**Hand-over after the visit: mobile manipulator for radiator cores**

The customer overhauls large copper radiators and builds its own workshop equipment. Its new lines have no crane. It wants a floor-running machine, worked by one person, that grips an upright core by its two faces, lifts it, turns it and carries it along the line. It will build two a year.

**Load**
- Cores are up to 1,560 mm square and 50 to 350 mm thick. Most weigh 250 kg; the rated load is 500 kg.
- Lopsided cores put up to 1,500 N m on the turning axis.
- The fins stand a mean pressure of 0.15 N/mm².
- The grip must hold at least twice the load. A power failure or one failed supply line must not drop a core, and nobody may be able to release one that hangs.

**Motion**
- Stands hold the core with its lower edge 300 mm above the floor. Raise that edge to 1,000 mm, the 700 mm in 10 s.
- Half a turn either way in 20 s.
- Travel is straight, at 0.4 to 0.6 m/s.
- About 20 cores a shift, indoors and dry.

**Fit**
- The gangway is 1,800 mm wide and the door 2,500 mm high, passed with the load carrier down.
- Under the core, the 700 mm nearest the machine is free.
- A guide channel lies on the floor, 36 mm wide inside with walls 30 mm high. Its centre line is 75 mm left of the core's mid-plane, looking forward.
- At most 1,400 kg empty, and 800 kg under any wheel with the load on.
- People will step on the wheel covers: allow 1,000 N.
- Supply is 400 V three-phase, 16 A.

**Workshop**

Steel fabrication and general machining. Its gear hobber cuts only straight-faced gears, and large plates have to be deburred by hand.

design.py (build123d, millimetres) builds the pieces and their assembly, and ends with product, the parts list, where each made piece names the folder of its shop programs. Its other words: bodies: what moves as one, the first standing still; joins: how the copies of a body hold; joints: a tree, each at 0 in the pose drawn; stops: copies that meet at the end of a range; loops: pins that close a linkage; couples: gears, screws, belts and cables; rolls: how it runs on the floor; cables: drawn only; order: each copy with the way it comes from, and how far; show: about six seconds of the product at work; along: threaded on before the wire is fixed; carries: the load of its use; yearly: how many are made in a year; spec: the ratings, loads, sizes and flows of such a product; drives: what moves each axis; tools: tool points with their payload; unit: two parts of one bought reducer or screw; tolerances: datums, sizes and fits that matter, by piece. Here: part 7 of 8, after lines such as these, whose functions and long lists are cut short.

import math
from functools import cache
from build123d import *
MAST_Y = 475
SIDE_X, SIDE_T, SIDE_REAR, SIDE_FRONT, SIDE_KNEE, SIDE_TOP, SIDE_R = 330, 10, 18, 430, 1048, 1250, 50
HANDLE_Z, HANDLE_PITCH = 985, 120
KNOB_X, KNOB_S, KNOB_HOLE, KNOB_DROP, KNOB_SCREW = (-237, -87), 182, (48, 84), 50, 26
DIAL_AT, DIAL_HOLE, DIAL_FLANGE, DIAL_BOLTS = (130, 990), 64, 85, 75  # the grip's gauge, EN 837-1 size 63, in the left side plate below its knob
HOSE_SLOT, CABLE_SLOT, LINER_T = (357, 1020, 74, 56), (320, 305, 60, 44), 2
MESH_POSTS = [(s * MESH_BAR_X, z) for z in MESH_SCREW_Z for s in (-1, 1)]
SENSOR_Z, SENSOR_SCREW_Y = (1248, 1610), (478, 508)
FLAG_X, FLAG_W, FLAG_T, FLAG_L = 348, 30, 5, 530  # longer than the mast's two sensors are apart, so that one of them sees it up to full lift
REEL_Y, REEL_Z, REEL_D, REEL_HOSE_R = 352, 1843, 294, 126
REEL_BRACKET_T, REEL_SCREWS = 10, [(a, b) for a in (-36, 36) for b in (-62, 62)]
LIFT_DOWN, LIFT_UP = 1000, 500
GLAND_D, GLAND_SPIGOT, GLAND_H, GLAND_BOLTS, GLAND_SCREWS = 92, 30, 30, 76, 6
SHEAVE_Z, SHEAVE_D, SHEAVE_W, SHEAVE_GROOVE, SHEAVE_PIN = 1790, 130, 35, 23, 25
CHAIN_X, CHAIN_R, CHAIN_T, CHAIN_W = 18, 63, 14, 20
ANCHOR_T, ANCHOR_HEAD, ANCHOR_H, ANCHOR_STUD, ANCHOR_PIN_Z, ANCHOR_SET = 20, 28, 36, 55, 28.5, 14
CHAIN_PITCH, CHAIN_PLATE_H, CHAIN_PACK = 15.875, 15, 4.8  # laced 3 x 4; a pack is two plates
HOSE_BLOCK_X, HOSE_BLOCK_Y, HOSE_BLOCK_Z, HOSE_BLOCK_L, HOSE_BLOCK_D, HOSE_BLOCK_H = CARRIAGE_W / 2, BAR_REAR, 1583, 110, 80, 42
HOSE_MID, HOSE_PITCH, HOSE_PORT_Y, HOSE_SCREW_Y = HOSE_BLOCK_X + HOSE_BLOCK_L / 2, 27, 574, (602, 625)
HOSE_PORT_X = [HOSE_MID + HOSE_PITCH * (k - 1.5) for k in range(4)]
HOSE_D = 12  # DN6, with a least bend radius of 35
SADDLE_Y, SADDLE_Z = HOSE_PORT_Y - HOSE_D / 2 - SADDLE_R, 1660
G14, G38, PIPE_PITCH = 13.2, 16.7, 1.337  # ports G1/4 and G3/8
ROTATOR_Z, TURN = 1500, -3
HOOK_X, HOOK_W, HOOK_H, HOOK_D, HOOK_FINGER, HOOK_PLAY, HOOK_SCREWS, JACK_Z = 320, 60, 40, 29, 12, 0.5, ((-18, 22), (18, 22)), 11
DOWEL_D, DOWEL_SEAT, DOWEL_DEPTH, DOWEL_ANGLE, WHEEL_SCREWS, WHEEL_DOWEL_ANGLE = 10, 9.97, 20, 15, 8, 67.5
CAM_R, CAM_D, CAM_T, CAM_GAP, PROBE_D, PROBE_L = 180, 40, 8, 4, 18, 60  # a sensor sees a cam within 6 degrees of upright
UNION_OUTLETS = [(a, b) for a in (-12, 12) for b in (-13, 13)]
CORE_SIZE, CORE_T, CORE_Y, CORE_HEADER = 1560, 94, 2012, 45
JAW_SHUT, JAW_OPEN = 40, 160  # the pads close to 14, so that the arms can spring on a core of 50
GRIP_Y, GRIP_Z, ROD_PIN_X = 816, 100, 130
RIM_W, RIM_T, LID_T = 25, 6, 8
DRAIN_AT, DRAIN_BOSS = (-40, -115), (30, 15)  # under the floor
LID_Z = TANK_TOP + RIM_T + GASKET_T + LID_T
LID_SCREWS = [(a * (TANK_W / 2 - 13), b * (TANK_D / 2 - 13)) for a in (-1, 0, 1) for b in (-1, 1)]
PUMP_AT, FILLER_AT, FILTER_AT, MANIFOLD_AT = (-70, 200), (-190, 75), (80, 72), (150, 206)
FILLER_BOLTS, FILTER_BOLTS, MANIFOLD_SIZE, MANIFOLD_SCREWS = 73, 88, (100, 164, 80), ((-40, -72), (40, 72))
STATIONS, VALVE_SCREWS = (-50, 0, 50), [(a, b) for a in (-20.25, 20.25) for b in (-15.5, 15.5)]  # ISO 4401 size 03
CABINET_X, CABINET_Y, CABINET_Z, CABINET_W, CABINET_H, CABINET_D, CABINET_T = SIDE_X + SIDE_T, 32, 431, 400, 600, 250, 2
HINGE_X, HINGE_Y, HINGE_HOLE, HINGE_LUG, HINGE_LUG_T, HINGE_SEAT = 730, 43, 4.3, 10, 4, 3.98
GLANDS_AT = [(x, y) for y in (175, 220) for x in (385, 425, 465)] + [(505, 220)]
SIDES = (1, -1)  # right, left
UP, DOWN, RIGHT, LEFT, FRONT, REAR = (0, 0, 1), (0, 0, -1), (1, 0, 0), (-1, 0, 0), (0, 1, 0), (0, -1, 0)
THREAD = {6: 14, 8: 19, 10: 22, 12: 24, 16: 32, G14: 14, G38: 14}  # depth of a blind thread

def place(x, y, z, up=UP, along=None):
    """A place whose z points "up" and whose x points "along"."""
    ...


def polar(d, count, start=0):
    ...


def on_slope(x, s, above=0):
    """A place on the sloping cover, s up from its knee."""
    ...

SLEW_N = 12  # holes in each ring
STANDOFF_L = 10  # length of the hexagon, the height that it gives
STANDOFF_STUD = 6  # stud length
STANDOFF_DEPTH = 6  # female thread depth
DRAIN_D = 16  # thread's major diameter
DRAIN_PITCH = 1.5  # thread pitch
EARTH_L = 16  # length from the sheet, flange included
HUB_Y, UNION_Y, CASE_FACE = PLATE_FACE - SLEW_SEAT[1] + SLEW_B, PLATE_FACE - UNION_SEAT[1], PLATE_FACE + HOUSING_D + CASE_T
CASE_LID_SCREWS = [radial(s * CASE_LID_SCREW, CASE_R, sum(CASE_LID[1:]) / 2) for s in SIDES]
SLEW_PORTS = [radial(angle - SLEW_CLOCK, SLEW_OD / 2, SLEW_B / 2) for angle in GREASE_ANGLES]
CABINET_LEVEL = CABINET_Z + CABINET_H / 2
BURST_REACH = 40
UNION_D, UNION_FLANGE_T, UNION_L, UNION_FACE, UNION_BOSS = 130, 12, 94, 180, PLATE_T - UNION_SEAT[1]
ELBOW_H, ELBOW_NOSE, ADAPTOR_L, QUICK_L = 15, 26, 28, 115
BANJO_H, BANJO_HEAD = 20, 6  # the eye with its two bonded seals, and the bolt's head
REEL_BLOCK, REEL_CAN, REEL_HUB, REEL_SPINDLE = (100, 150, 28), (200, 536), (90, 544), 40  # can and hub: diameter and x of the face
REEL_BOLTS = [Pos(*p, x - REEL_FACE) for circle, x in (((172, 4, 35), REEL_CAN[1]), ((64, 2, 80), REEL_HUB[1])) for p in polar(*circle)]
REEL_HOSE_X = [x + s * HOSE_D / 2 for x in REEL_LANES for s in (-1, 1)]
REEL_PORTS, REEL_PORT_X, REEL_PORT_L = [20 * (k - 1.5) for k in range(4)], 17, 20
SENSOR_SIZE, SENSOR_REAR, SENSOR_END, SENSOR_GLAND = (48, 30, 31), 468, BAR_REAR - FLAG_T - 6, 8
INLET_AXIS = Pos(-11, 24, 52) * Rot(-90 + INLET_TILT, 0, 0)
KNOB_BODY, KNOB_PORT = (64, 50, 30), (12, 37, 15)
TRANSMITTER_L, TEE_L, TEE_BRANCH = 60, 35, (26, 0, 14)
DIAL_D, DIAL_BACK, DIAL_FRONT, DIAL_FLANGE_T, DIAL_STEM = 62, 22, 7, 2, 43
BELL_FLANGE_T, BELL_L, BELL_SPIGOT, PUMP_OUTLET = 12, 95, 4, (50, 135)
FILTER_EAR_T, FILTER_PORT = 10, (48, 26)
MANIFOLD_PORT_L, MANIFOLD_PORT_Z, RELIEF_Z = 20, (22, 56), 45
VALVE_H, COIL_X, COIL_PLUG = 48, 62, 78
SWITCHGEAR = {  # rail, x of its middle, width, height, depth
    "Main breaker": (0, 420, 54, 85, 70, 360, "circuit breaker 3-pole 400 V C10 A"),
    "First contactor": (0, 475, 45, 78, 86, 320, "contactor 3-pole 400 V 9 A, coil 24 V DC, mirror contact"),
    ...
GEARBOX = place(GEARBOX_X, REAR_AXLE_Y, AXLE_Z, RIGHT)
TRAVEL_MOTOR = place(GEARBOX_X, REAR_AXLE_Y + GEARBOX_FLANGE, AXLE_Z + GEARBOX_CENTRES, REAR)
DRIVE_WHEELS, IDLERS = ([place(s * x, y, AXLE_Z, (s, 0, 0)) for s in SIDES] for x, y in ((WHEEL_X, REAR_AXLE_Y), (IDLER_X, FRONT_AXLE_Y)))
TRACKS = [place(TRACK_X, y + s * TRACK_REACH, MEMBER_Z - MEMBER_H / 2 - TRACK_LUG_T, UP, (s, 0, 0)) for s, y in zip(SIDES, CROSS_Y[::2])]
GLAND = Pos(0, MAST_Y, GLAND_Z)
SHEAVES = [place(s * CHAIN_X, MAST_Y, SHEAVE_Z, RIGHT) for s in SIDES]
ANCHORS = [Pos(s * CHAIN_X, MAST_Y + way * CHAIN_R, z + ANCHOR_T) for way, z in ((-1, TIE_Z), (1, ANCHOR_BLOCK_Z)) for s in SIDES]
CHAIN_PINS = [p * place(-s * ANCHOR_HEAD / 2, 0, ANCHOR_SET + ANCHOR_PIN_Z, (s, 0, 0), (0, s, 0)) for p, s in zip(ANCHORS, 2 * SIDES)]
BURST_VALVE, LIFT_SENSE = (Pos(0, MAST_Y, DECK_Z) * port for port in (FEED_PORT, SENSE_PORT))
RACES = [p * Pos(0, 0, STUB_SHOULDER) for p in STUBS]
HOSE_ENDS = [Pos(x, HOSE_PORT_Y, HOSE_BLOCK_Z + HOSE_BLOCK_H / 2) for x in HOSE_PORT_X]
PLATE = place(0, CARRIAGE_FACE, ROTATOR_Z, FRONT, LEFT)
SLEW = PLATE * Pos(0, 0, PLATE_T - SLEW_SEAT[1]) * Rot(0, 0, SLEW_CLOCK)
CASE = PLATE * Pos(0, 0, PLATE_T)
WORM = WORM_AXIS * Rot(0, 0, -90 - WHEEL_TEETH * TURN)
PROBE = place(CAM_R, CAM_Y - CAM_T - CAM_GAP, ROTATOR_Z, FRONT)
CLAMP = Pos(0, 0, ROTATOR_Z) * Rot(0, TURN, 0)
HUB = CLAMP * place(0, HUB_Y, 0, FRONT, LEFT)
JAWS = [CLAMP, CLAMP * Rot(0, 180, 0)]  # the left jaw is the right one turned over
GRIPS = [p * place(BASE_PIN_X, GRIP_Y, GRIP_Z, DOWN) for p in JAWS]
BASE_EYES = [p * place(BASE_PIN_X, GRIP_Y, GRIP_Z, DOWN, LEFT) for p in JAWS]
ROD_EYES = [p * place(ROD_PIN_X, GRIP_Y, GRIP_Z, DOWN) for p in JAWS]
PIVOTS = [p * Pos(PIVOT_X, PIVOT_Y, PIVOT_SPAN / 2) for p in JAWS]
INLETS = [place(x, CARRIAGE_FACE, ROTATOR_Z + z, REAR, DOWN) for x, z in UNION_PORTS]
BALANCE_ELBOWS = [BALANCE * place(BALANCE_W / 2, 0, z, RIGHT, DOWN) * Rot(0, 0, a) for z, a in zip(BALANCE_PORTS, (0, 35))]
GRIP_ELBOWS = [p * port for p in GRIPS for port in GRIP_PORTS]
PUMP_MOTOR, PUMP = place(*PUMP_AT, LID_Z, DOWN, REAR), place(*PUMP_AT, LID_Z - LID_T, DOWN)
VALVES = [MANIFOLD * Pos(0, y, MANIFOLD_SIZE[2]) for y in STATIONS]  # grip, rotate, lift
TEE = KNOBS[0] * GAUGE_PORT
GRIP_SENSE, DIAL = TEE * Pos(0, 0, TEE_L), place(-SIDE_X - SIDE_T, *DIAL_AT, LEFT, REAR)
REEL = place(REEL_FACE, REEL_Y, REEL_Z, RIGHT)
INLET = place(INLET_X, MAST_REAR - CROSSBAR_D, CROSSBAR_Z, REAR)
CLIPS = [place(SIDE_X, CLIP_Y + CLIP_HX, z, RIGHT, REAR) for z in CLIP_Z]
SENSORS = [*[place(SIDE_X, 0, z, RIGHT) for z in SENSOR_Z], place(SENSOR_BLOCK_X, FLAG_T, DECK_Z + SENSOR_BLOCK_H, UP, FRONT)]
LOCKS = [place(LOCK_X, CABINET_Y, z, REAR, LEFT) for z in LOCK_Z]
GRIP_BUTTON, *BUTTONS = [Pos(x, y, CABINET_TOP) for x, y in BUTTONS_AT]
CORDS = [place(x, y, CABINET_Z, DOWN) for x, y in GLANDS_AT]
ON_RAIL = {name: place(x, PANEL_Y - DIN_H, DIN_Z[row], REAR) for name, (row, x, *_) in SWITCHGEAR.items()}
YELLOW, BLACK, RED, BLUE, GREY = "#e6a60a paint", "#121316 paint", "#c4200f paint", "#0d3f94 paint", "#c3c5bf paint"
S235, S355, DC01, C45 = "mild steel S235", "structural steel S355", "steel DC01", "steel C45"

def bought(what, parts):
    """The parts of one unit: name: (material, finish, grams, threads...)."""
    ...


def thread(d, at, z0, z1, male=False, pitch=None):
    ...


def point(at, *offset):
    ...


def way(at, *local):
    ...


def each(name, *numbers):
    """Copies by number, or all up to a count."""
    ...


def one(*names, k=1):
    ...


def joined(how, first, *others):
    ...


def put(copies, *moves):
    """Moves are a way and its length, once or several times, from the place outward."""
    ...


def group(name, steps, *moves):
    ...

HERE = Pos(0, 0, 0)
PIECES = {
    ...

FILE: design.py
    **bought("two-channel pressure transmitter G1/4, 0 to 160 bar, 24 V, 2 x 4-20 mA, PL d", {
        "Grip pressure sensor": ("stainless steel", "stainless steel", 110, thread(G14, HERE, 0, -11, True))}),
    **bought("two-channel pressure transmitter G1/4 with snubber, 0 to 160 bar, 24 V, 2 x 4-20 mA, PL d", {
        "Lift pressure sensor": ("stainless steel", "stainless steel", 110, thread(G14, HERE, 0, -11, True))}),
    **bought("adjustable gauge tee G1/4 male to female, with a branch for a DN2 microbore hose, 400 bar", {
        "Gauge tee": ("steel", "zinc steel", 85, thread(G14, HERE, 0, -11, True), thread(G14, HERE, TEE_L, TEE_L - THREAD[G14]))}),
    **bought("pressure gauge 63, EN 837-1, 0 to 160 bar, damped, G1/4 back entry, front flange", {"Grip gauge": ("stainless steel", "stainless steel", 210)}),
    **bought("in-line two-way flow control valve with knob, G1/4, 0 to 10 l/min", {"Turning speed valve": ("steel", "zinc steel", 750)}),
    **bought("bridge handle, M6 inserts 120 apart", {"Handle": ("PA6", "black plastic", 75, *[thread(6, Pos(*p), 0, 12) for p in polar(HANDLE_PITCH, 2)])}),
    **bought("welded wire mesh panel, 2 mm line wires, 2.5 mm cross wires, 9.5 x 76.2, made to order", {"Mesh guard": ("mild steel", YELLOW, 1500)}),
    **bought("enclosed spring-rewind reel for two DN6 twin hydraulic hoses and a sensor cable on three slip rings, 2 m, 250 bar", {
        "Hose reel drum": ("steel", BLACK, 6000),
        "Hose reel case": ("steel", BLACK, 11200, *[thread(8, Pos(*p), 0, 18) for p in REEL_SCREWS], *[thread(8, p, 0, -12) for p in REEL_BOLTS]),
        "Hose reel bolt": ("steel", "zinc steel", 11, thread(8, HERE, 0, -12, True))}),
    **bought("inductive sensor 24 V PNP, opening and closing outputs, range 15 mm", {
        "Height sensor": ("PBT", "#1a6fb8 plastic", 80), "Height sensor head": ("zinc die-cast", "zinc steel", 55), "Height sensor gland": ("PA6", "black plastic", 3)}),
    **bought("inductive sensor M18 x 1, 24 V PNP, range 8 mm, with two nuts", {
        "Upright sensor": ("brass, nickel-plated", "nickel", 55, thread(PROBE_D, HERE, 0, -PROBE_L, True, 1)),
        "Upright sensor nut": ("brass, nickel-plated", "nickel", 7, thread(PROBE_D, HERE, 0, 4, False, 1))}),
    **bought("P-clip 12 mm, band 12 wide, rubber-lined steel, M5", {"P-clip band": ("zinc steel", "black paint", 6), "P-clip liner": ("rubber", "black rubber", 1.3)}),
    **bought("mains inlet plug IEC 60309, wall-mounted, 400 V 16 A, 3P+E, IP44", {"Mains inlet": ("PA6", "#c9d2dc plastic", 190)}),
    **bought("connector IEC 60309, 400 V 16 A, 3P+E, IP44", {"Mains connector": ("PA6", "#c42a35 plastic", 150), "Connector nut": ("PA6", "#8fa1ad plastic", 20)}),
    **bought("closed-cell NBR foam strip 12 x 7, self-adhesive", {"Door seal": ("foam", "dark grey foam", 20)}),
    **bought("self-adhesive stand-off mount 19 x 19 with cable tie 3.6 x 140, nylon", {"Loom tie": ("pa66", "natural white nylon", 1.8)}),
    **bought("self-adhesive stand-off mount 19 x 19 with cable tie 3.6 x 140, nylon", {"Earth wire tie": ("pa66", "natural white nylon", 1.8)}),
    **bought("weld stud M6 x 16, ISO 13918 PT, steel 4.8, copper plated", {"Earth stud": (S235, "copper plated steel", 3, thread(6, HERE, 2, EARTH_L, True))}),
    **bought("bare ring terminal 6 mm2, M6", {"Earth lug": ("copper, tinned", "tin", 2.1)}),
    **bought("spring lock washer M6, DIN 7980, square section, 6.1 x 9.9 x 1.6", {"Earth washer": ("zinc steel", "zinc steel", 0.6)}),
    **bought("top-hat rail 35 x 7.5, EN 60715", {"Din rail": ("steel", "zinc steel", 115)}),
    **{name: bought(what, {name: ("PA6", "light grey plastic", grams)})[name] for name, (*_, grams, what) in SWITCHGEAR.items()},
    **bought("male-female hexagon standoff M3 x 10 + 6, 5.5 across flats, brass", {
        "Standoff": ("brass", "brass", 2.2, thread(3, HERE, -0.75, -STANDOFF_STUD, True), thread(3, HERE, STANDOFF_L, STANDOFF_L - STANDOFF_DEPTH))}),
    **bought("cable gland M20 x 1.5, cable 7 to 13 mm, nylon, IP68", {
        "Cable gland body": ("pa6", "light grey", 6.5, thread(20, HERE, 1, -8, True, 1.5)), "Cable gland seal": ("rubber", "black", 2.1),
        "Cable gland dome nut": ("pa6", "light grey", 4.2), "Cable gland locknut": ("pa6", "light grey", 2, thread(20, HERE, -2, -8, False, 1.5))}),
    **bought("industrial push button 22 mm, momentary, flush, 1 NO", {
        "Button barrel": ("pa66", "chrome", 12, thread(22, HERE, -1, -14, True, 1.5)), "Button": ("pc", "black plastic", 2.5),
        "Button nut": ("pa66", "grey plastic", 3, thread(22, HERE, -2, -7, False, 1.5)), "Button contacts": ("pa66", "grey plastic", 19)}),
    **bought("industrial push button 22 mm, momentary, flush, 1 NO, lit 24 V", {
        "Grip button barrel": ("pa66", "chrome", 12, thread(22, HERE, -1, -14, True, 1.5)), "Grip button": ("pc", "green plastic", 2.5),
        "Grip button nut": ("pa66", "grey plastic", 3, thread(22, HERE, -2, -7, False, 1.5)), "Grip button contacts": ("pa66", "grey plastic", 28)}),
    **bought("industrial push button 22 mm, momentary, flush, 1 NO + 1 NC", {
        "Release barrel": ("pa66", "chrome", 12, thread(22, HERE, -1, -14, True, 1.5)), "Release button": ("pc", "black plastic", 2.5),
        "Release nut": ("pa66", "grey plastic", 3, thread(22, HERE, -2, -7, False, 1.5)), "Release contacts": ("pa66", "grey plastic", 28)}),
    **bought("industrial push button 22 mm, momentary, mushroom head, 2 NC", {
        "Motor stop barrel": ("pa66", "black plastic", 12, thread(22, HERE, -1, -14, True, 1.5)), "Motor stop head": ("pc", "red plastic", 12),
        "Motor stop nut": ("pa66", "grey plastic", 3, thread(22, HERE, -2, -7, False, 1.5)), "Motor stop contacts": ("pa66", "grey plastic", 28)}),
    **bought("emergency stop button 22 mm, 40 mm head, twist release, 2 NC", {
        "Emergency stop body": ("pa6", "black plastic", 14, thread(22, HERE, -13, -0.5, True, 1.5)), "Emergency stop head": ("pa6", "red plastic", 14),
        "Emergency stop nut": ("pa6", "grey plastic", 4, thread(22, HERE, -8, -2, False, 1.5)), "Emergency stop contacts": ("pa6", "grey plastic", 28)}),
    **bought("cam lock 16 x 25, ramped cam 25, 2 keys, keyed alike", {
        "Lock barrel": ("zinc die-cast", "chrome", 17, thread(16, HERE, 0, -25, True, 1)), "Lock plug": ("zinc die-cast", "zinc steel", 21),
        "Lock nut": ("zinc steel", "zinc steel", 2.2, thread(16, HERE, -2, -4.5, False, 1)), "Lock key": ("brass, nickel-plated", "nickel", 7)}),
    **bought("door isolator switch 3-pole 400 V 25 A, lockable, single-hole mounting", {
        "Isolator plate": ("PA6", "yellow plastic", 35, thread(22, HERE, 0, -14, True, 1.5)), "Isolator knob": ("PA6", "red plastic", 30),
        "Isolator switch": ("PA6", "grey plastic", 140, thread(22, HERE, -2, -15, False, 1.5))}),
}
PIECES["Chain anchor"]["threads"] = [thread(12, HERE, 0, -ANCHOR_STUD, True)]
PIECES["Lower hook"]["threads"] = [thread(10, place(0, 0, JACK_Z, FRONT), HOOK_H, 0), *[thread(12, Pos(*p), 0, HOOK_D) for p in HOOK_SCREWS]]
PIECES["Drain boss"]["threads"] = [thread(DRAIN_D, HERE, DRAIN_BOSS[1], 0, False, DRAIN_PITCH)]
PIECES["P-clip liner"]["flexible"] = True
for clip in ("Sheave circlip", "Stub circlip", "Roller circlip", "Pad pin circlip", "Split pin"):
    PIECES[clip]["flexible"] = True

HANDS, ENDS = ((1, "right"), (2, "left")), ((1, "rear"), (2, "front"))
FLANGES, CHEEKS = ("Upper arm flange", "Lower arm flange"), ("Inner cheek", "Arm cheek")
ROLLER_NAMES = [f"{hand} {level} roller" for _, hand in HANDS for level in ("lower", "upper")]
pair = lambda name, k: each(name, 2 * k - 1, 2 * k)
run = lambda name, k, count: each(name, *range(count * (k - 1) + 1, count * k + 1))

BODIES = {
    "frame": ["Deck-1"],
    "rear axle": one("Drive axle", "Axle collar", "Collar pin", "Gearbox output") + each("Axle key", 3)
                 + [c for n in ("Axle bearing inner ring", "Drive wheel centre", "Drive wheel tread", "Taper bush", "End washer", "Axle screw") for c in each(n, 2)],
    "travel rotor": one("Travel motor shaft", "Gearbox worm", "Brake rotor"),
    **{f"{hand} wheel": one("Front wheel centre", "Front wheel tread", k=k) for k, hand in HANDS},
    **{f"{end} guide roller": [f"Guide roller-{k}"] for k, end in ENDS},
    "pump rotor": one("Pump motor shaft", "Pump coupling"),
    "ram": one("Ram", "Piston", "Piston seal", "Sealing washer", "Piston screw", "Crosshead", "Crosshead screw", "Sheave pin", "Pin screw") + each("Sheave circlip", 2),
    **{f"{hand} sheave": one("Sheave", "Sheave bush", k=k) for k, hand in HANDS},
    "reel": ["Hose reel drum-1"],
    "carriage": [
        *one("Anchor block", "Hose bracket", "Hose saddle", "Hose block", "Rotator plate", "Centre lug", "Slewing ring outer race", "Rotary union stator", "Worm housing", "Cap shim", "End cap"),
        *one("Motor adapter", "Worm seal", "Orbital motor body", "Counterbalance valve", "Worm nipple", "Gear band", "Gear cover", "Flag strip", "Upright sensor"),
        *one("Inspection lid", "Sight plug", "Sight plug ring"), *[c for n in ("Inspection lid screw", "Nipple extension", "Slewing ring nipple") for c in each(n, 2)],
        *[c for n in ("Gear cover screw", "Housing screw", "Housing foot screw", "Housing dowel", "Upright sensor nut", "Elbow", "Banjo eye", "Banjo bolt") for c in each(n, 2)],
        *[c for n in ("Carriage bar", "Roller bracket", "Hose block screw", "Upper hook", "Lower hook", "Jack screw", "Jack nut", "Worm bearing cup", "Orbital motor screw", "Balance valve screw") for c in each(n, 2)],
        *[c for n in ("Roller stub", "Roller bearing inner ring", "Stub circlip", "Thrust shim", "Thrust pad", "Quick coupling", "Hook screw", "Union screw") for c in each(n, 4)],
        *[c for n in ("End cap screw", "Adapter screw", "Hose adaptor") for c in each(n, 4)],
        *[c for n in ("Chain anchor", "Chain end link", "Chain pin", "Split pin", "Anchor locknut", "Anchor nut") for c in each(n, 3, 4)], *each("Slewing ring screw", SLEW_N)],
    **{name: one("Mast roller", "Roller bearing outer ring", "Roller circlip", k=k) for k, name in enumerate(ROLLER_NAMES, 1)},
    "worm": one("Worm", "Worm key", "Coupling", "Orbital motor shaft") + each("Worm bearing cone", 2),
    "clamp": [
        *one("Slewing ring inner race", "Rotary union rotor", "Hub", "Worm wheel", "V-ring", "Clamp plate"),
        *[c for n in ("Upright cam", "Hub dowel", "Wheel dowel", "Guide rail", "End plate", "Base pin") for c in each(n, 2)],
        *each("Worm wheel screw", WHEEL_SCREWS), *each("Hub screw", SLEW_N), *each("Rail screw", 12), *each("Rail nipple", 4), *each("End plate screw", 8), *each("Base lug", 4), *each("Keeper screw", 4),
        *each("Banjo eye", 3, 4, 5, 6), *each("Banjo bolt", 3, 4, 5, 6)],
    **{f"{hand} jaw": [*one("Arm foot", "Rod pin", "Arm tip", "Pad pin", "Pad pin circlip", *FLANGES, *CHEEKS, k=k), *pair("Guide bar", k), *pair("Floor strip", k), *run("Lip strip", k, 4),
                       *pair("Rod lug", k), *pair("Keeper screw", k + 2), *run("Foot screw", k, 8)] for k, hand in HANDS},
    **{f"{hand} cylinder": [f"Grip cylinder barrel-{k}", *pair("Cylinder elbow", k)] for k, hand in HANDS},
    **{f"{hand} rod": [f"Grip cylinder rod-{k}"] for k, hand in HANDS},
    **{f"{hand} pad": one("Pad plate", "Pad rubber", k=k) for k, hand in HANDS},
    "core": ["Radiator core-1", *each("Core header", 2)],
    "door": one("Cabinet door", "Isolator plate", "Isolator knob", "Isolator switch", "Door seal", "Earth stud", "Earth nut") + one("Earth lug", "Earth washer", k=2)
            + each("Lock barrel", 2) + each("Lock nut", 2) + each("Loom tie", 2) + ["Earth wire tie-1"],
    "lower lock": ["Lock plug-1"],
    "upper lock": ["Lock plug-2", "Lock key-1"],
}

JOINS = [
    *[j for k, _ in HANDS for j in joined("weld", f"Side member-{k}", *each("Cross member", 3), *one("Bumper", "Deck"), *one("Member cap", "Bearing pad", "Stub axle", k=k), *run("Outrigger", k, 4))],
    *joined("weld", "Centre member-1", *each("Cross member", 2, 3)),
    *joined("weld", "Deck-1", *each("Cross member", 2), *one("Bumper", "Sensor block", "Right side plate", "Left side plate", "Right upright", "Left upright")),
    *joined("weld", "Outrigger-1", "Torque lug-1"), ["Cross member-1", "Guide lug-1", "weld"], ["Cross member-3", "Guide lug-2", "weld"],
    *[j for k, hand in HANDS for j in joined("weld", f"{hand.title()} side plate-1", *one(f"{hand.title()} upright", "Mast tie", "Valve bracket"), *one("Cover rail", "Slope rail", k=k))],
    *joined("weld", "Right upright-1", "Crossbar-1", "Reel bracket-1", *each("Mesh post", 2, 4, 6, 8)),
    *joined("weld", "Left upright-1", "Crossbar-1", *each("Mesh post", 1, 3, 5, 7)),
    *joined("weld", "Mesh guard-1", *each("Mesh bar", 2)),
    *joined("weld", "Crossbar-1", *each("Crossbar cap", 2)),
    *[[*one(f"{size} guard top", f"{size} guard side"), "weld"] for size in ("High", "Low")],
    ["Side member-1", "High guard cheek-1", "weld"], ["Side member-2", "Low guard cheek-1", "weld"],
    *joined("glue", "Right side plate-1", *one("Hose slot liner", "Cable slot liner")), ["High guard cheek-1", "Guard slot liner-1", "glue"],
    *joined("weld", "Barrel-1", *one("Cylinder base", "Barrel collar")),
    *[j for k, _ in HANDS for j in joined("weld", f"Roller bracket-{k}", *each("Carriage bar", 2), *pair("Roller stub", k))],
    *joined("weld", "Carriage bar-1", *one("Hose bracket", "Hose saddle")), ["Carriage bar-2", "Anchor block-1", "weld"], *joined("weld", "Flag strip-1", *each("Carriage bar", 2)),
    *joined("weld", "Rotator plate-1", *each("Upper hook", 2), "Centre lug-1"),
    ["Gear cover-1", "Gear band-1", "weld"],
    *joined("weld", "Clamp plate-1", *each("Upright cam", 2), *each("Base lug", 4)),
    *[j for k, _ in HANDS for j in joined("weld", f"Arm foot-{k}", *pair("Rod lug", k), *one(*CHEEKS, *FLANGES, k=k))],
    *[j for k, _ in HANDS for flange in one(*FLANGES, k=k) for j in joined("weld", flange, *one(*CHEEKS, "Arm tip", k=k))],
    *[j for k in range(1, 5) for j in joined("glue", f"Guide bar-{k}", f"Floor strip-{k}", *pair("Lip strip", k))],
    *[[*one(a, b, k=k), how] for k, _ in HANDS for a, b, how in (("Pad plate", "Pad rubber", "glue"), ("Pad pin", "Pad pin circlip", "snap"))],
    *[j for end in each("Tank end", 2) for j in joined("weld", end, *one("Tank shell", "Tank wall", "Tank rim"))],
    *joined("weld", "Tank shell-1", "Tank wall-1", "Tank rim-1", "Drain boss-1"), ["Tank wall-1", "Tank rim-1", "weld"],
    *joined("weld", "Cabinet shell-1", *one("Cabinet top", "Cabinet floor", "Cabinet frame"), *each("Panel post", 4)),
    *joined("weld", "Cabinet frame-1", *one("Cabinet top", "Cabinet floor"), *each("Hinge lug", 2), *each("Cabinet lip", 2)),
    ["Cabinet door-1", "Earth stud-1", "weld"], *joined("glue", "Cabinet door-1", *one("Door seal", "Earth wire tie"), *each("Loom tie", 2)),
    *joined("glue", "Cabinet shell-1", "Loom tie-3", "Earth wire tie-2"), ["Cabinet top-1", "Loom tie-4", "glue"],
    *[[*one(a, b, k=k), "snap"] for k in range(1, 5) for a, b in (("Roller stub", "Stub circlip"), ("Mast roller", "Roller circlip"))],
    *joined("snap", "Sheave pin-1", *each("Sheave circlip", 2)), ["Piston-1", "Piston seal-1", "press"],
    *[[*one(a, b, k=k), "press"] for k, _ in HANDS for a, b in (("Sheave", "Sheave bush"), ("Hinge lug", "Hinge pin"))],
    *[[*one(a, b, k=k), "press"] for k in range(1, 5) for a, b in (("Roller stub", "Thrust pad"), ("Roller stub", "Roller bearing inner ring"), ("Mast roller", "Roller bearing outer ring"))],
    *joined("clamp", "Drive axle-1", *each("Taper bush", 2)), ["Drive axle-1", "Collar pin-1", "press"],
    *joined("press", "Worm-1", *each("Worm bearing cone", 2)),
    *joined("press", "Hub-1", *each("Hub dowel", 2), "V-ring-1"),
    *joined("press", "Worm wheel-1", *each("Wheel dowel", 2)),
    *joined("press", "Worm housing-1", *each("Housing dowel", 2)),
    ["Motor adapter-1", "Worm seal-1", "press"],
    ["Mains inlet-1", "Mains connector-1", "press"],  # it is plugged on by hand and held by its lid's hook
    *[[f"Din rail-{row + 1}", f"{name}-1", "snap"] for name, (row, *_) in SWITCHGEAR.items()],
]


def joint(name, kind, on, moves, at, axis, span=None, **more):
    return {"name": name, "type": kind, "on": on, "moves": moves, "at": point(at), "axis": list(axis), **({"range": list(span)} if span else {}), **more}


JAW_WAYS = [way(p, 1, 0, 0) for p in JAWS]
CLAMP_UP, SLOPE_UP = way(CLAMP, 0, 0, 1), way(on_slope(0, 0), 0, 0, 1)
PAD_SWING, DOOR_SWING = (-2.3, 2.3), 112
JOINTS = [
    joint("travel", "hinge", "frame", "rear axle", GEARBOX, LEFT),
    joint("travel rotor", "hinge", "frame", "travel rotor", TRAVEL_MOTOR, REAR),
    *[joint(f"{hand} wheel", "hinge", "frame", f"{hand} wheel", IDLERS[k - 1], LEFT) for k, hand in HANDS],
    *[joint(f"{end} guide roller", "hinge", "frame", f"{end} guide roller", TRACKS[k - 1], UP) for k, end in ENDS],
    joint("pump", "hinge", "frame", "pump rotor", PUMP, UP),
    joint("lift", "slide", "frame", "carriage", PLATE, UP, (-LIFT_DOWN, LIFT_UP)),
    joint("ram", "slide", "frame", "ram", GLAND, UP, (-LIFT_DOWN / 2, LIFT_UP / 2)),
    *[joint(f"{hand} sheave", "hinge", "ram", f"{hand} sheave", SHEAVES[k - 1], RIGHT) for k, hand in HANDS],
    *[joint(name, "hinge", "carriage", name, p, RIGHT) for name, p in zip(ROLLER_NAMES, RACES)],
    joint("reel", "hinge", "frame", "reel", REEL, RIGHT),
    joint("rotate", "hinge", "carriage", "clamp", HUB, FRONT, (-180, 180)),
    joint("worm", "hinge", "carriage", "worm", WORM, RIGHT),
    *[joint(f"{hand} grip", "slide", "clamp", f"{hand} jaw", GRIPS[k - 1], JAW_WAYS[k - 1], (-JAW_SHUT, JAW_OPEN)) for k, hand in HANDS],
    *[joint(f"{hand} cylinder", "hinge", "clamp", f"{hand} cylinder", GRIPS[k - 1], CLAMP_UP) for k, hand in HANDS],
    *[joint(f"{hand} rod", "slide", f"{hand} cylinder", f"{hand} rod", GRIPS[k - 1], JAW_WAYS[k - 1], (-JAW_SHUT, JAW_OPEN)) for k, hand in HANDS],
    *[joint(f"{hand} pad", "hinge", f"{hand} jaw", f"{hand} pad", PIVOTS[k - 1], way(JAWS[k - 1], 0, 0, 1), PAD_SWING, after={f"{hand} grip": JAW_OPEN}, holds_by="load") for k, hand in HANDS],
    joint("core", "slide", "clamp", "core", CLAMP * Pos(0, CORE_Y, 0), FRONT, (0, CORE_SIZE), loose=True),
    *[joint(f"{level} lock", "hinge", "door", f"{level} lock", p, REAR, (0, 90), holds_by=one("Lock plug", "Lock barrel", k=k)) for k, level, p in zip((1, 2), ("lower", "upper"), LOCKS)],
    joint("door", "hinge", "frame", "door", Pos(HINGE_X, HINGE_Y, CABINET_LEVEL), UP, (0, DOOR_SWING), after={"lower lock": 90, "upper lock": 90}),
]


def chassis_order():
    steps = [put("Side member-1"), put(each("Cross member", 3), LEFT, 50), put("Side member-2", LEFT, 50), put("Centre member-1", UP, 200), put(each("Member cap", 2), FRONT, 30)]
    steps += [put("Deck-1", UP, 50), put("Sensor block-1", UP, 30), put("Bumper-1", REAR, 150), put(each("Guide lug", 2), DOWN, 30)]
    for k, side in ((1, RIGHT), (2, LEFT)):
        steps += [put(run("Outrigger", k, 4), side, 30), put(f"Bearing pad-{k}", side, 30), put(f"Stub axle-{k}", side, 120)]
    steps += [put(one("Torque lug", "High guard cheek", "Low guard cheek"), UP, 60), put(one("Right upright", "Left upright"), UP, 50), put("Right side plate-1", RIGHT, 50)]
    steps += [put(one("Mast tie", "Valve bracket", "Cover rail", "Slope rail"), LEFT, 30), put("Left side plate-1", LEFT, 50), put(one("Cover rail", "Slope rail", k=2), RIGHT, 30)]
    return steps + [put("Crossbar-1", REAR, 50), put("Crossbar cap-1", RIGHT, 30), put("Crossbar cap-2", LEFT, 30), put("Reel bracket-1", RIGHT, 30), put(each("Mesh post", len(MESH_POSTS)), REAR, 30)]


def running_gear_order():
    steps = [put(one("Hose slot liner", "Cable slot liner", "Guard slot liner"), RIGHT, 20)]
    for k, side in ((1, RIGHT), (2, LEFT)):
        steps += [put(one("Axle bearing housing", "Axle bearing outer ring", "Axle bearing inner ring", k=k), side, 50), put(pair("Bearing bolt", k), side, 50)]
    for k, end in ENDS:
        steps += [put(one("Guide stud", "Guide roller", k=k), DOWN, 40), put(f"Guide nut-{k}", UP, 20, (FRONT, REAR)[k - 1], 30, LEFT, 60)]
    steps += [put("Drive axle-1", RIGHT, 1250), put(each("Axle key", 2), FRONT, 20)]
    for k, side in ((1, RIGHT), (2, LEFT)):
        steps += [put(one("Drive wheel centre", "Drive wheel tread", "Taper bush", k=k), side, 240), put(one("Front wheel centre", "Front wheel tread", "Front wheel bearings", k=k), side, 240)]
    steps += [put("Axle collar-1", RIGHT, 140), put("Collar pin-1", UP, 140), put("Axle key-3", FRONT, 20)]
    steps += group("geared motor", [
        put(one("Gearbox case", "Gearbox output", "Gearbox worm")), put(one("Travel motor housing", "Travel motor cowl", "Travel motor shaft"), FRONT, 60),
        put(each("Travel motor screw", 1, 4), REAR, 21, RIGHT, 60), put(each("Travel motor screw", 2, 3), REAR, 21, LEFT, 60),
        put(one("Brake body", "Brake plate", "Brake rotor", "Brake leads"), REAR, 50), put(each("Brake screw", 3), REAR, 60),
        put("Torque arm-1", RIGHT, 30), put(each("Torque arm screw", 4), RIGHT, 30)], RIGHT, 200)
    steps += [put("Torque lug screw-1", RIGHT, 30), put(each("End washer", 1, 3), RIGHT, 30), put(each("End washer", 2, 4), LEFT, 30), put(each("Axle screw", 1, 3), RIGHT, 40), put(each("Axle screw", 2, 4), LEFT, 40)]
    steps += group("high guard", [put("High guard top-1"), put("High guard side-1", RIGHT, 30)], RIGHT, 300)
    steps += group("low guard", [put("Low guard top-1"), put("Low guard side-1", LEFT, 30)], LEFT, 300)
    return steps + [put(run("Guard screw", 1, 4), RIGHT, 30), put(run("Guard screw", 2, 4), LEFT, 30)]


def lift_order():
    steps = group("lift cylinder", [
        put("Cylinder base-1"), put("Barrel-1", UP, 30), put("Anchor plate-1", UP, 160), put("Barrel collar-1", UP, 30),
        *group("piston and ram", [put("Ram-1"), put("Piston-1", DOWN, 30), put("Piston seal-1", DOWN, 30), put("Sealing washer-1", DOWN, 30), put("Piston screw-1", DOWN, 80)], UP, 360),
        *group("gland", [put("Gland-1"), put("Wiper-1", UP, 30), put("Gland O-ring-1", DOWN, 40)], UP, 640),
        put(each("Gland screw", GLAND_SCREWS), UP, 60), put(one("Hose-burst valve", "Breather"), REAR, 30), put("Lift pressure sensor-1", RIGHT, 30)], UP, 30, FRONT, 400)
    carriage = [put("Roller bracket-1"), put(each("Carriage bar", 2), FRONT, 30), put("Roller bracket-2", REAR, 30), put(one("Anchor block", "Flag strip", "Hose saddle"), REAR, 30), put("Hose bracket-1", FRONT, 30)]
    for k, side in enumerate((RIGHT, RIGHT, LEFT, LEFT), 1):
        carriage += [put(f"Roller stub-{k}", side, 40)]
        carriage += group(f"roller {k}", [put(f"Mast roller-{k}"), put(one("Roller bearing inner ring", "Roller bearing outer ring", k=k), side, 40), put(f"Roller circlip-{k}", side, 20)], side, 50)
        carriage += [put(f"Stub circlip-{k}", side, 20), put(f"Thrust shim-{k}", side, 20), put(f"Thrust pad-{k}", side, 20)]
    steps += [put("Base screw-1", UP, 80, FRONT, 200), put("Base screw-2", UP, 80, LEFT, 60, FRONT, 300), put(each("Tie screw", 2), UP, 60)]
    steps += group("carriage frame", carriage, UP, 1000)
    head = [put("Crosshead-1")]
    for k, _ in HANDS:
        head += group(f"sheave {k}", [put(f"Sheave-{k}"), put(f"Sheave bush-{k}", RIGHT, 40)], REAR, 120)
    head += [put("Sheave pin-1", RIGHT, 120), put("Sheave circlip-1", RIGHT, 20), put("Sheave circlip-2", LEFT, 20), put("Pin screw-1", REAR, 30)]
    steps += [*group("head", head, UP, 560), put("Crosshead screw-1", REAR, 30)]
    for k in range(1, 5):
        anchor = [put(f"Chain anchor-{k}"), put(f"Chain end link-{k}", UP, 30), put(f"Chain pin-{k}", way(CHAIN_PINS[k - 1], 0, 0, -1), 40), {"put": [f"Split pin-{k}"], "in_place": "opened"}]
        steps += group(f"anchor {k}", [*anchor, put(f"Anchor locknut-{k}", DOWN, 60)], *((UP, 70, REAR, 90, UP, 600) if k < 3 else (UP, 130, FRONT, 200)))
    return steps + [put(each("Anchor nut", 2), DOWN, 60, REAR, 200), put(each("Anchor nut", 3, 4), DOWN, 60, FRONT, 200)]


def rotator_order():
    steps = [put("Rotator plate-1"), put([*each("Upper hook", 2), "Centre lug-1"], REAR, 30)]
    steps += [put(one("Slewing ring outer race", "Slewing ring inner race"), FRONT, 50), put(each("Slewing ring screw", SLEW_N), FRONT, 60)]
    steps += [put(one("Rotary union stator", "Rotary union rotor"), FRONT, 80), put(each("Union screw", 4), FRONT, 110)]
    steps += [put(each("Banjo eye", 2), REAR, 30), put(each("Banjo bolt", 2), REAR, 40)]
    steps += group("hub and wheel", [put("Hub-1"), put("Worm wheel-1", REAR, 80), put(each("Wheel dowel", 2), FRONT, 50), put(each("Worm wheel screw", WHEEL_SCREWS), FRONT, 50)], FRONT, 160)
    steps += group("worm drive", [
        put("Worm housing-1"),
        *group("worm shaft", [put("Worm-1"), put("Worm bearing cone-1", RIGHT, 210), put("Worm bearing cone-2", LEFT, 40), put("Worm key-1", way(WORM, 1, 0, 0), 20)], RIGHT, 270),
        put("Worm bearing cup-1", RIGHT, 210), put("Worm bearing cup-2", LEFT, 60), put("Cap shim-1", LEFT, 20), put("End cap-1", LEFT, 40), put(each("End cap screw", 4), LEFT, 40),
        *group("adapter", [put("Motor adapter-1"), put("Worm seal-1", LEFT, 30)], RIGHT, 190), put("Coupling-1", RIGHT, 120),
        put(each("Adapter screw", 4), RIGHT, 240),
        put(one("Orbital motor body", "Orbital motor shaft"), RIGHT, 70), put(each("Orbital motor screw", 2), RIGHT, 140),
        put("Counterbalance valve-1", UP, 30), put(each("Balance valve screw", 2), UP, 40), put(each("Elbow", 2), RIGHT, 30),
        put("Worm nipple-1", UP, 20), put("Sight plug ring-1", UP, 20), put("Sight plug-1", UP, 30)], UP, 120)
    steps += [put(each("Housing dowel", 2), REAR, 50), put(each("Housing screw", 2) + each("Housing foot screw", 2), FRONT, 150)]
    probe = [put("Upright sensor-1", REAR, 30), put("Upright sensor nut-1", REAR, 50), put("Upright sensor nut-2", FRONT, 30)]
    steps += group("gear case", [put("Gear cover-1"), put("Gear band-1", REAR, 30), *probe], FRONT, 180)
    steps += [put("Inspection lid-1", LEFT, 30), *[put(f"Inspection lid screw-{k}", way(CASE * p, 0, 0, 1), 20) for k, p in enumerate(CASE_LID_SCREWS, 1)]]
    steps += [put(piece, way(SLEW * p, 0, 0, 1), 30) for k, p in enumerate(SLEW_PORTS, 1) for piece in one("Nipple extension", "Slewing ring nipple", k=k)]
    steps = group("rotator", [*steps, put(each("Gear cover screw", 2), FRONT, 30), put("V-ring-1", FRONT, 70)], UP, HOOK_FINGER + 1, FRONT, 100)
    for k, _ in HANDS:
        steps += [put(f"Lower hook-{k}", DOWN, 60), put(pair("Hook screw", k), FRONT, 60)]
        steps += group(f"jack {k}", [put(f"Jack screw-{k}"), put(f"Jack nut-{k}", UP, 60)], DOWN, 60)
    return steps


def clamp_order():
    frame = [put("Clamp plate-1"), put(each("Upright cam", 2), REAR, 30), put(each("Base lug", 4), FRONT, 40), put(each("Guide rail", 2), FRONT, 30)]
    frame += [put(each("Rail screw", 12), FRONT, 110), put(each("Rail nipple", 2, 3), way(CLAMP, 0, 0, -1), 20), put(each("Rail nipple", 1, 4), CLAMP_UP, 20)]
    for k in range(1, 5):
        frame += group(f"slide {k}", [put(f"Guide bar-{k}"), put(f"Floor strip-{k}", REAR, 20), put(pair("Lip strip", k), FRONT, 40)], JAW_WAYS[0], 790)
    for k, _ in HANDS:
        frame += [put(f"End plate-{k}", JAW_WAYS[k - 1], 30), put(run("End plate screw", k, 4), JAW_WAYS[k - 1], 40)]
    steps = [*group("clamp frame", frame, FRONT, 60), put(each("Hub dowel", 2), FRONT, 50), put(each("Hub screw", SLEW_N), FRONT, 180)]
    steps += [put(each("Banjo eye", 3, 4, 5, 6), FRONT, 60), put(each("Banjo bolt", 3, 4, 5, 6), FRONT, 60)]
    for k, hand in HANDS:
        steps += group(f"{hand} cylinder", [put(one("Grip cylinder barrel", "Grip cylinder rod", k=k)), put(pair("Cylinder elbow", k), way(GRIPS[k - 1], 0, 0, 1), 20)], FRONT, 70)
        steps += [put(copies, way(BASE_EYES[k - 1], 0, 0, 1), 70, FRONT, 100) for copies in (f"Base pin-{k}", pair("Keeper screw", k))]
    for k, hand in HANDS:
        inward = JAW_WAYS[2 - k]
        arm = [put(f"Arm foot-{k}"), put(pair("Rod lug", k), REAR, 40), put(one(*FLANGES, k=k), FRONT, 30), put(f"Inner cheek-{k}", inward, 30)]
        arm += [put(f"Arm cheek-{k}", JAW_WAYS[k - 1], 30), put(f"Arm tip-{k}", FRONT, 30)]
        arm += group(f"{hand} pad plate", [put(f"Pad plate-{k}"), put(f"Pad rubber-{k}", inward, 30)], inward, 100)
        arm += [put(f"Pad pin-{k}", way(JAWS[k - 1], 0, 0, 1), 160), put(f"Pad pin circlip-{k}", way(JAWS[k - 1], 0, 0, -1), 20)]
        steps += [*group(f"{hand} arm", arm, FRONT, 80), put(run("Foot screw", k, 8), FRONT, 70)]
        steps += [put(copies, way(ROD_EYES[k - 1], 0, 0, 1), 70, JAW_WAYS[k - 1], 140, FRONT, 100) for copies in (f"Rod pin-{k}", pair("Keeper screw", k + 2))]
    junction = [put("Hose block-1"), put(each("Hose adaptor", 4), UP, 20), put(each("Quick coupling", 4), DOWN, 20)]
    return steps + [*group("junction", junction, RIGHT, 160), put(each("Hose block screw", 2), RIGHT, 140)]


def power_pack_order():
    lid = [put("Tank lid-1"), put(one("Pump motor housing", "Pump motor cowl", "Pump motor shaft"), UP, 70), put(one("Pump body", "Pump coupling"), DOWN, 60), put(each("Pump screw", 4), DOWN, 40)]
    lid += [put("Filler neck-1", UP, 100), put(each("Filler screw", 3), UP, 40), put("Filler cap-1", UP, 30), put("Return filter-1", UP, 170), put(each("Filter screw", 2), UP, 70)]
    lid += [put("Manifold-1", UP, 40), put(each("Manifold screw", 2), UP, 100), put(each("Solenoid valve", 3), UP, 30), put(each("Valve screw", 12), UP, 90)]
    tank = [put("Tank shell-1"), put("Tank wall-1", FRONT, 30), put("Tank end-1", RIGHT, 60), put("Tank end-2", LEFT, 60), put("Tank rim-1", UP, 30), put("Drain boss-1", DOWN, 20)]
    tank += [put("Drain ring-1", DOWN, 20), put("Drain plug-1", DOWN, 20), put("Level gauge-1", REAR, 30), *[put(nut, FRONT, 60, UP, 250) for nut in each("Level gauge nut", 2)]]
    tank += [put("Tank gasket-1", UP, 20), *group("lid", lid, UP, 300), put(each("Lid screw", len(LID_SCREWS)), UP, 25)]
    steps = [*group("power pack", tank, REAR, 420), put(each("Tank screw", 4), UP, 20)]
    steps += group("grip valve", [put("Grip pressure valve-1"), *[put(piece, way(TEE, 0, 0, 1), 20) for piece in one("Gauge tee", "Grip pressure sensor")]], SLOPE_UP, 80)
    steps += [put("Grip gauge-1", LEFT, 60), put(each("Gauge screw", 3), LEFT, 20)]
    return steps + [put("Turning speed valve-1", SLOPE_UP, 80), put(each("Knob valve screw", 4), SLOPE_UP, 60)]

def cabinet_order():
    box = [put("Cabinet shell-1"), put("Cabinet top-1", UP, 30), put("Cabinet floor-1", DOWN, 30), put(each("Panel post", 4), REAR, 250), put("Cabinet frame-1", REAR, 30)]
    box += [put(piece, REAR, 30) for piece in (*each("Cabinet lip", 2), *each("Hinge lug", 2))]
    steps = [*group("enclosure", box, RIGHT, 80), *[put(piece, RIGHT, 80, REAR, 250) for piece in (*each("Cabinet screw", 4), *one("Earth lug", "Earth washer", "Earth screw"))]]
    for k in range(1, len(CORDS) + 1):
        steps += [put(one("Cable gland body", "Cable gland seal", "Cable gland dome nut", k=k), DOWN, 20), put(f"Cable gland locknut-{k}", UP, 40, REAR, 250)]
    for k, _ in HANDS:
        steps += [put(one("Release barrel", "Release button", k=k), FRONT, 30), *[put(piece, REAR, 60, DOWN, 60, REAR, 250) for piece in one("Release nut", "Release contacts", k=k)]]
    controls = [(one("Button barrel", "Button", k=k), *one("Button nut", "Button contacts", k=k)) for k in range(1, len(BUTTONS) + 1)]
    controls += [(one("Grip button barrel", "Grip button"), *one("Grip button nut", "Grip button contacts"))]
    controls += [(one("Motor stop barrel", "Motor stop head"), *one("Motor stop nut", "Motor stop contacts"))]
    controls += [(one("Emergency stop body", "Emergency stop head"), *one("Emergency stop nut", "Emergency stop contacts"))]
    for head, nut, contacts in controls:
        steps += [put(head, UP, 30), put(nut, DOWN, 80, REAR, 250), put(contacts, DOWN, 80, REAR, 250)]
    panel = [put("Mounting panel-1"), put(each("Din rail", 3), REAR, 20), put(each("Din rail screw", 6), REAR, 20), put(one(*SWITCHGEAR), REAR, 30)]
    panel += [put(each("Standoff", 4), REAR, 20), put("Valve board-1", REAR, 30), put(each("Board screw", 4), REAR, 20)]
    steps += [*group("panel", panel, REAR, 260), put(each("Panel screw", 4), REAR, 260)]
    steps += [put("Loom tie-3", LEFT, 60, REAR, 200), put("Earth wire tie-2", LEFT, 60, REAR, 200), put("Loom tie-4", DOWN, 50, REAR, 200)]
    door = [put("Cabinet door-1"), put(one("Isolator plate", "Isolator knob"), REAR, 30), put("Isolator switch-1", FRONT, 30)]
    door += [put(each("Lock barrel", 2), REAR, 40), put(each("Lock nut", 2), FRONT, 40), put(each("Lock plug", 2), FRONT, 40), put("Lock key-1", REAR, 30)]
    door += [put(piece, FRONT, 40) for piece in ("Earth stud-1", "Earth lug-2", "Earth washer-2", "Earth nut-1", "Door seal-1", "Earth wire tie-1", *each("Loom tie", 2))]
    return steps + [*group("door leaf", door, RIGHT, 15, REAR, 100), put("Hinge pin-1", UP, 20), put("Hinge pin-2", DOWN, 20)]


def finishing_order():
    steps = [*group("mesh", [put("Mesh guard-1"), put(each("Mesh bar", 2), FRONT, 20)], REAR, 60), put(each("Mesh screw", len(MESH_POSTS)), REAR, 30)]
    steps += [put(one("Hose reel case", "Hose reel drum"), RIGHT, 200), put(each("Hose reel bolt", len(REEL_BOLTS)), RIGHT, 20), put(each("Reel screw", 4), LEFT, 40)]
    steps += [*[put(one("Height sensor", "Height sensor head", "Height sensor gland", k=k), RIGHT, 40) for k in (1, 2)], put(each("Sensor screw", 4), RIGHT, 50)]
    steps += [put(one("Height sensor", "Height sensor head", "Height sensor gland", k=3), UP, 40), put(each("Sensor screw", 5, 6), UP, 50)]
    for k in range(1, len(CLIPS) + 1):
        steps += [put(one("P-clip band", "P-clip liner", k=k), RIGHT, 30), put(f"Clip screw-{k}", RIGHT, 30)]
    steps += [put("Mains inlet-1", REAR, 60), put(each("Inlet screw", 2), REAR, 70), put(one("Mains connector", "Connector nut"), way(INLET * INLET_AXIS, 0, 0, 1), 50)]
    steps += [put(one("Right cover strip", "Left cover strip"), REAR, 40), *group("cover", [put("Rear cover-1"), put("Handle-1", REAR, 30), put(each("Handle screw", 2), FRONT, 30)], REAR, 400)]
    steps += [put(each("Cover screw", 8), REAR, 30), put(each("Cover screw", 9, 10, 11, 12), SLOPE_UP, 30)]
    return steps + [put(BODIES["core"], FRONT, 1300)]


def laid(d, finish, body, *corners, radius=None):
    """A cable along straight runs with a bend at each corner; a body's name among the corners carries those after it."""
    spots = []
    for corner in corners:
        if isinstance(corner, str):
            body = corner
        else:
            spots.append((body, Vector(*corner)))
    legs = [b - a for (_, a), (_, b) in zip(spots, spots[1:])]
    through = [(*spots[0], legs[0])]
    for (body, spot), before, after in zip(spots[1:], legs, legs[1:]):
        tangent = (radius or 3.1 * d) * math.tan(math.radians(before.get_angle(after)) / 2)
        through += [(body, spot - before.normalized() * tangent, before), (body, spot + after.normalized() * tangent, after)]
    through.append((*spots[-1], legs[-1]))
    apart = [through[0]] + [b for a, b in zip(through, through[1:]) if (b[1] - a[1]).length > 0.5]
    return {"d": d, "finish": finish, "through": [[body, [round(v, 1) for v in spot], [round(v, 3) for v in leg.normalized()]] for body, spot, leg in apart]}


HOSE, LEAD, MAINS, EARTH = "black rubber", "black plastic", "#b9bcc0 plastic", "#8fb31d plastic"


def chains():
    """Each runs from its anchor on the mast tie over a sheave to the carriage."""
    eye = ANCHOR_SET + ANCHOR_PIN_Z + CHAIN_PITCH + CHAIN_PLATE_H / 2
    arc = lambda x: [["ram", point(Pos(x, MAST_Y, SHEAVE_Z) * Rot(-a, 0, 0), 0, -CHAIN_R, 0), way(Rot(-a, 0, 0), 0, 0, 1)] for a in range(0, 181, 45)]
    ends = [(s * CHAIN_X, point(ANCHORS[k], 0, 0, eye), point(ANCHORS[k + 2], 0, 0, eye)) for k, s in enumerate(SIDES)]
    return [{"d": CHAIN_T, "finish": "blackened steel", "through": [["frame", fixed, list(UP)], *arc(x), ["carriage", moving, list(DOWN)]]} for x, fixed, moving in ends]


def body_hoses():
    (x, y), (low, high) = MANIFOLD_AT, (LID_Z + z for z in MANIFOLD_PORT_Z)
    mouth, (grip, turn, lift) = x + MANIFOLD_SIZE[0] / 2 + MANIFOLD_PORT_L, (y + station for station in STATIONS)
    burst, back = point(BURST_VALVE, 30, 0, BURST_REACH), LID_Z + FILTER_PORT[1]
    hoses = [
        laid(HOSE_D, HOSE, "frame", point(PUMP, PUMP_OUTLET[0], 0, PUMP_OUTLET[1]), (x, y, LID_Z - LID_T - PUMP_OUTLET[1]), (x, y, LID_Z - 25)),
        laid(10, HOSE, "frame", (x + 25, y - MANIFOLD_SIZE[1] / 2 - MANIFOLD_PORT_L, back), (x + 25, FILTER_AT[1], back), (FILTER_AT[0] + FILTER_PORT[0], FILTER_AT[1], back)),
        laid(HOSE_D, HOSE, "frame", (mouth, lift, low), (260, lift, low), (260, lift, 480), (250, burst[1], 330), (250, *burst[1:]), burst)]
    bend = Vector(point(TEE, *TEE_BRANCH)) + Vector(RIGHT) * 25
    hoses += [laid(5, HOSE, "frame", point(TEE, *TEE_BRANCH), bend, bend + Vector(way(TEE, 0, 0, 60)), (bend.X, *DIAL_AT), point(DIAL, 0, 0, -DIAL_STEM))]
    knob_run = lambda x, side, s, end: [point(on_slope(x + side * KNOB_PORT[0], at, KNOB_PORT[2] - KNOB_DROP)) for at in (KNOB_S + KNOB_PORT[1], s)] + [point(on_slope(end, s, KNOB_PORT[2] - KNOB_DROP))]
    for knob, s, port, run_x in ((KNOB_X[0], 305, grip, 268), (KNOB_X[1], 275, turn, 284)):
        past_bracket = point(on_slope(run_x, s, -2 * KNOB_DROP))
        hoses += [laid(HOSE_D, HOSE, "frame", *knob_run(knob, -1, s, run_x), past_bracket, (run_x, port, 800), (run_x, port, high), (mouth, port, high))]
    # Four hoses go side by side through the slot and up the mast; the reel's first two passages are the grip's, and the last two the rotator's
    for k, (a, b, passage) in enumerate(((-1, -1, 3), (1, -1, 1), (-1, 1, 2), (1, 1, 0))):
        slot, stand, port = (HOSE_SLOT[0] + 8 * a, HOSE_SLOT[1] + 8 * b), (386 - 8 * a, 486 - 8 * b), point(REEL, REEL_PORTS[passage], -REEL_BLOCK[1] / 2 - REEL_PORT_L, REEL_PORT_X)
        if b < 0:
            start = [(mouth, (turn, grip)[k], low), (302 + 16 * k, (turn, grip)[k], low), (302 + 16 * k, (turn, grip)[k], 900), (286 - 16 * k, *slot)]
        else:
            start = [*knob_run(KNOB_X[3 - k], 1, 230 + 15 * k if k < 3 else 290, 130 + 25 * k), (160 + 25 * k, *slot)]
        hoses += [laid(HOSE_D, HOSE, "frame", *start, (stand[0], *slot), (*stand, slot[1] + 70), (*stand, 1570), (*port[:2], 1690), port)]
    return hoses


def from_reel(d, finish, lane_x, end):
    """From the reel's rim straight to the saddle, round it, and down to its end above the hose block."""
    back, up, r = SADDLE_Y - REEL_Y, REEL_Z - SADDLE_Z, end[1] - SADDLE_Y
    lean = math.atan2(back, up) - math.asin((REEL_HOSE_R - r) / math.hypot(back, up))
    bend = (*end[:2], SADDLE_Z + r * math.tan(lean / 2))
    rim, mouth = (point(Pos(0, REEL_Y, REEL_Z) * Rot(math.degrees(lean), 0, 0), lane_x, REEL_HOSE_R, -run) for run in (0, REEL_D / 3))
    return laid(d, finish, "frame", rim, mouth, "carriage", bend, end, radius=r)


def carriage_hoses():
    foot, finishes = HOSE_BLOCK_Z - HOSE_BLOCK_H / 2 - QUICK_L, (HOSE, HOSE, HOSE, "#12468c rubber")
    hoses = [from_reel(HOSE_D, finish, x, point(end, 0, 0, ADAPTOR_L)) for x, end, finish in zip(REEL_HOSE_X, HOSE_ENDS, finishes)]
    nose = lambda fitting, more=0, height=ELBOW_H: point(fitting, ELBOW_NOSE + more, 0, height)
    for x, banjo, z in zip(HOSE_PORT_X, INLETS[::-1], (1389, 1372)):
        end = nose(banjo, 0, BANJO_H / 2)
        hoses += [laid(HOSE_D, HOSE, "carriage", (x, HOSE_PORT_Y, foot), (x, HOSE_PORT_Y, z), (364, end[1], z), (*end[:2], z), end)]
    for x, elbow in zip(HOSE_PORT_X[2:], BALANCE_ELBOWS):
        hoses += [laid(HOSE_D, HOSE, "carriage", (x, HOSE_PORT_Y, foot), (x, HOSE_PORT_Y, foot - 40), (x, 654, foot - 40), (x, 654, 1690), nose(elbow, 25), nose(elbow))]
    for jaw, (rear, front) in zip(JAWS, (GRIP_ELBOWS[:2], GRIP_ELBOWS[2:])):
        a, b = UNION_OUTLETS[-1]
        outlet = lambda side, more=0: point(jaw, side * (a + ELBOW_NOSE + more), UNION_Y + UNION_FACE + BANJO_H / 2, -b)
        hoses += [laid(8, HOSE, "clamp", nose(rear), nose(rear, 20), outlet(-1, 15), outlet(-1))]
        hoses += [laid(8, HOSE, "clamp", nose(front), nose(front, 25), point(jaw, 92, GRIP_Y + 14, 18), outlet(1, 22), outlet(1))]
    return hoses


def sensor_cables():
    """The upright sensor's lead reaches the mast beside the first hose, through the reel."""
    tail, tie, ring_out = point(PROBE, 0, 0, -PROBE_L), point(HOSE_ENDS[0], 0, 13, ADAPTOR_L), point(REEL, REEL_BLOCK[0] / 2, -55, 25)
    gland, drop, grip = SENSOR_REAR - SENSOR_GLAND, SENSOR_REAR - SENSOR_GLAND - 17, lambda more: point(GRIP_SENSE, 0, 0, TRANSMITTER_L + more)
    plug = point(VALVES[0], -COIL_X, -8, COIL_PLUG)
    low, (shared_x, shared_y) = (lambda y, rise=0: point(SENSORS[2], y, 0, FLAG_X - SIDE_X + rise)), GLANDS_AT[6]  # two leads share this gland
    return [
        laid(5, LEAD, "carriage", tail, (CAM_R, 635, ROTATOR_Z), (400, 635, ROTATOR_Z), (400, 605, 1614), (tie[0], tie[1], 1614), tie),
        from_reel(5, LEAD, REEL_HOSE_X[0] - HOSE_D / 2 - 2.5, tie),
        laid(7, LEAD, "frame", ring_out, (ring_out[0], drop, ring_out[2]), (ring_out[0], drop, 356), (shared_x - 2.6, shared_y, 356), *into_cabinet(6, -2.6)),
        laid(5, LEAD, "frame", low(gland), low(drop), low(drop, 95), (shared_x + 3.6, shared_y, low(drop, 95)[2]), *into_cabinet(6, 3.6)),
        *[laid(5, LEAD, "frame", (FLAG_X, gland, z), (FLAG_X, drop, z), (FLAG_X + 7 * k, drop, z - 60), (FLAG_X + 7 * k, drop, 340 + 8 * k),
               (GLANDS_AT[3][0] + offset, GLANDS_AT[3][1], 340 + 8 * k), *into_cabinet(3, offset)) for k, (z, offset) in enumerate(zip(SENSOR_Z, (-2.7, 2.7)))],
        laid(5, LEAD, "frame", grip(0), grip(25), (*grip(25)[:2], 900), (*plug[:2], 900), plug),
    ]


def terminal(name, side, offset=0):
    """A terminal on a rail device's upper (1) or lower (-1) face, and the way out of it."""
    height, depth = SWITCHGEAR[name][3:5]
    return point(ON_RAIL[name], offset, side * height / 2, 0.35 * depth), (0, 0, side)


def into_cabinet(k, offset=0):
    """Up through gland k to the terminal row."""
    (x, y), row = GLANDS_AT[k], terminal("Terminal block", -1)[0]
    shift = 18 if y < 200 else 4
    return [(x + offset, y, CABINET_Z + 22), (x + offset + shift, row[1], row[2] - 16), (x + offset + shift, *row[1:])]
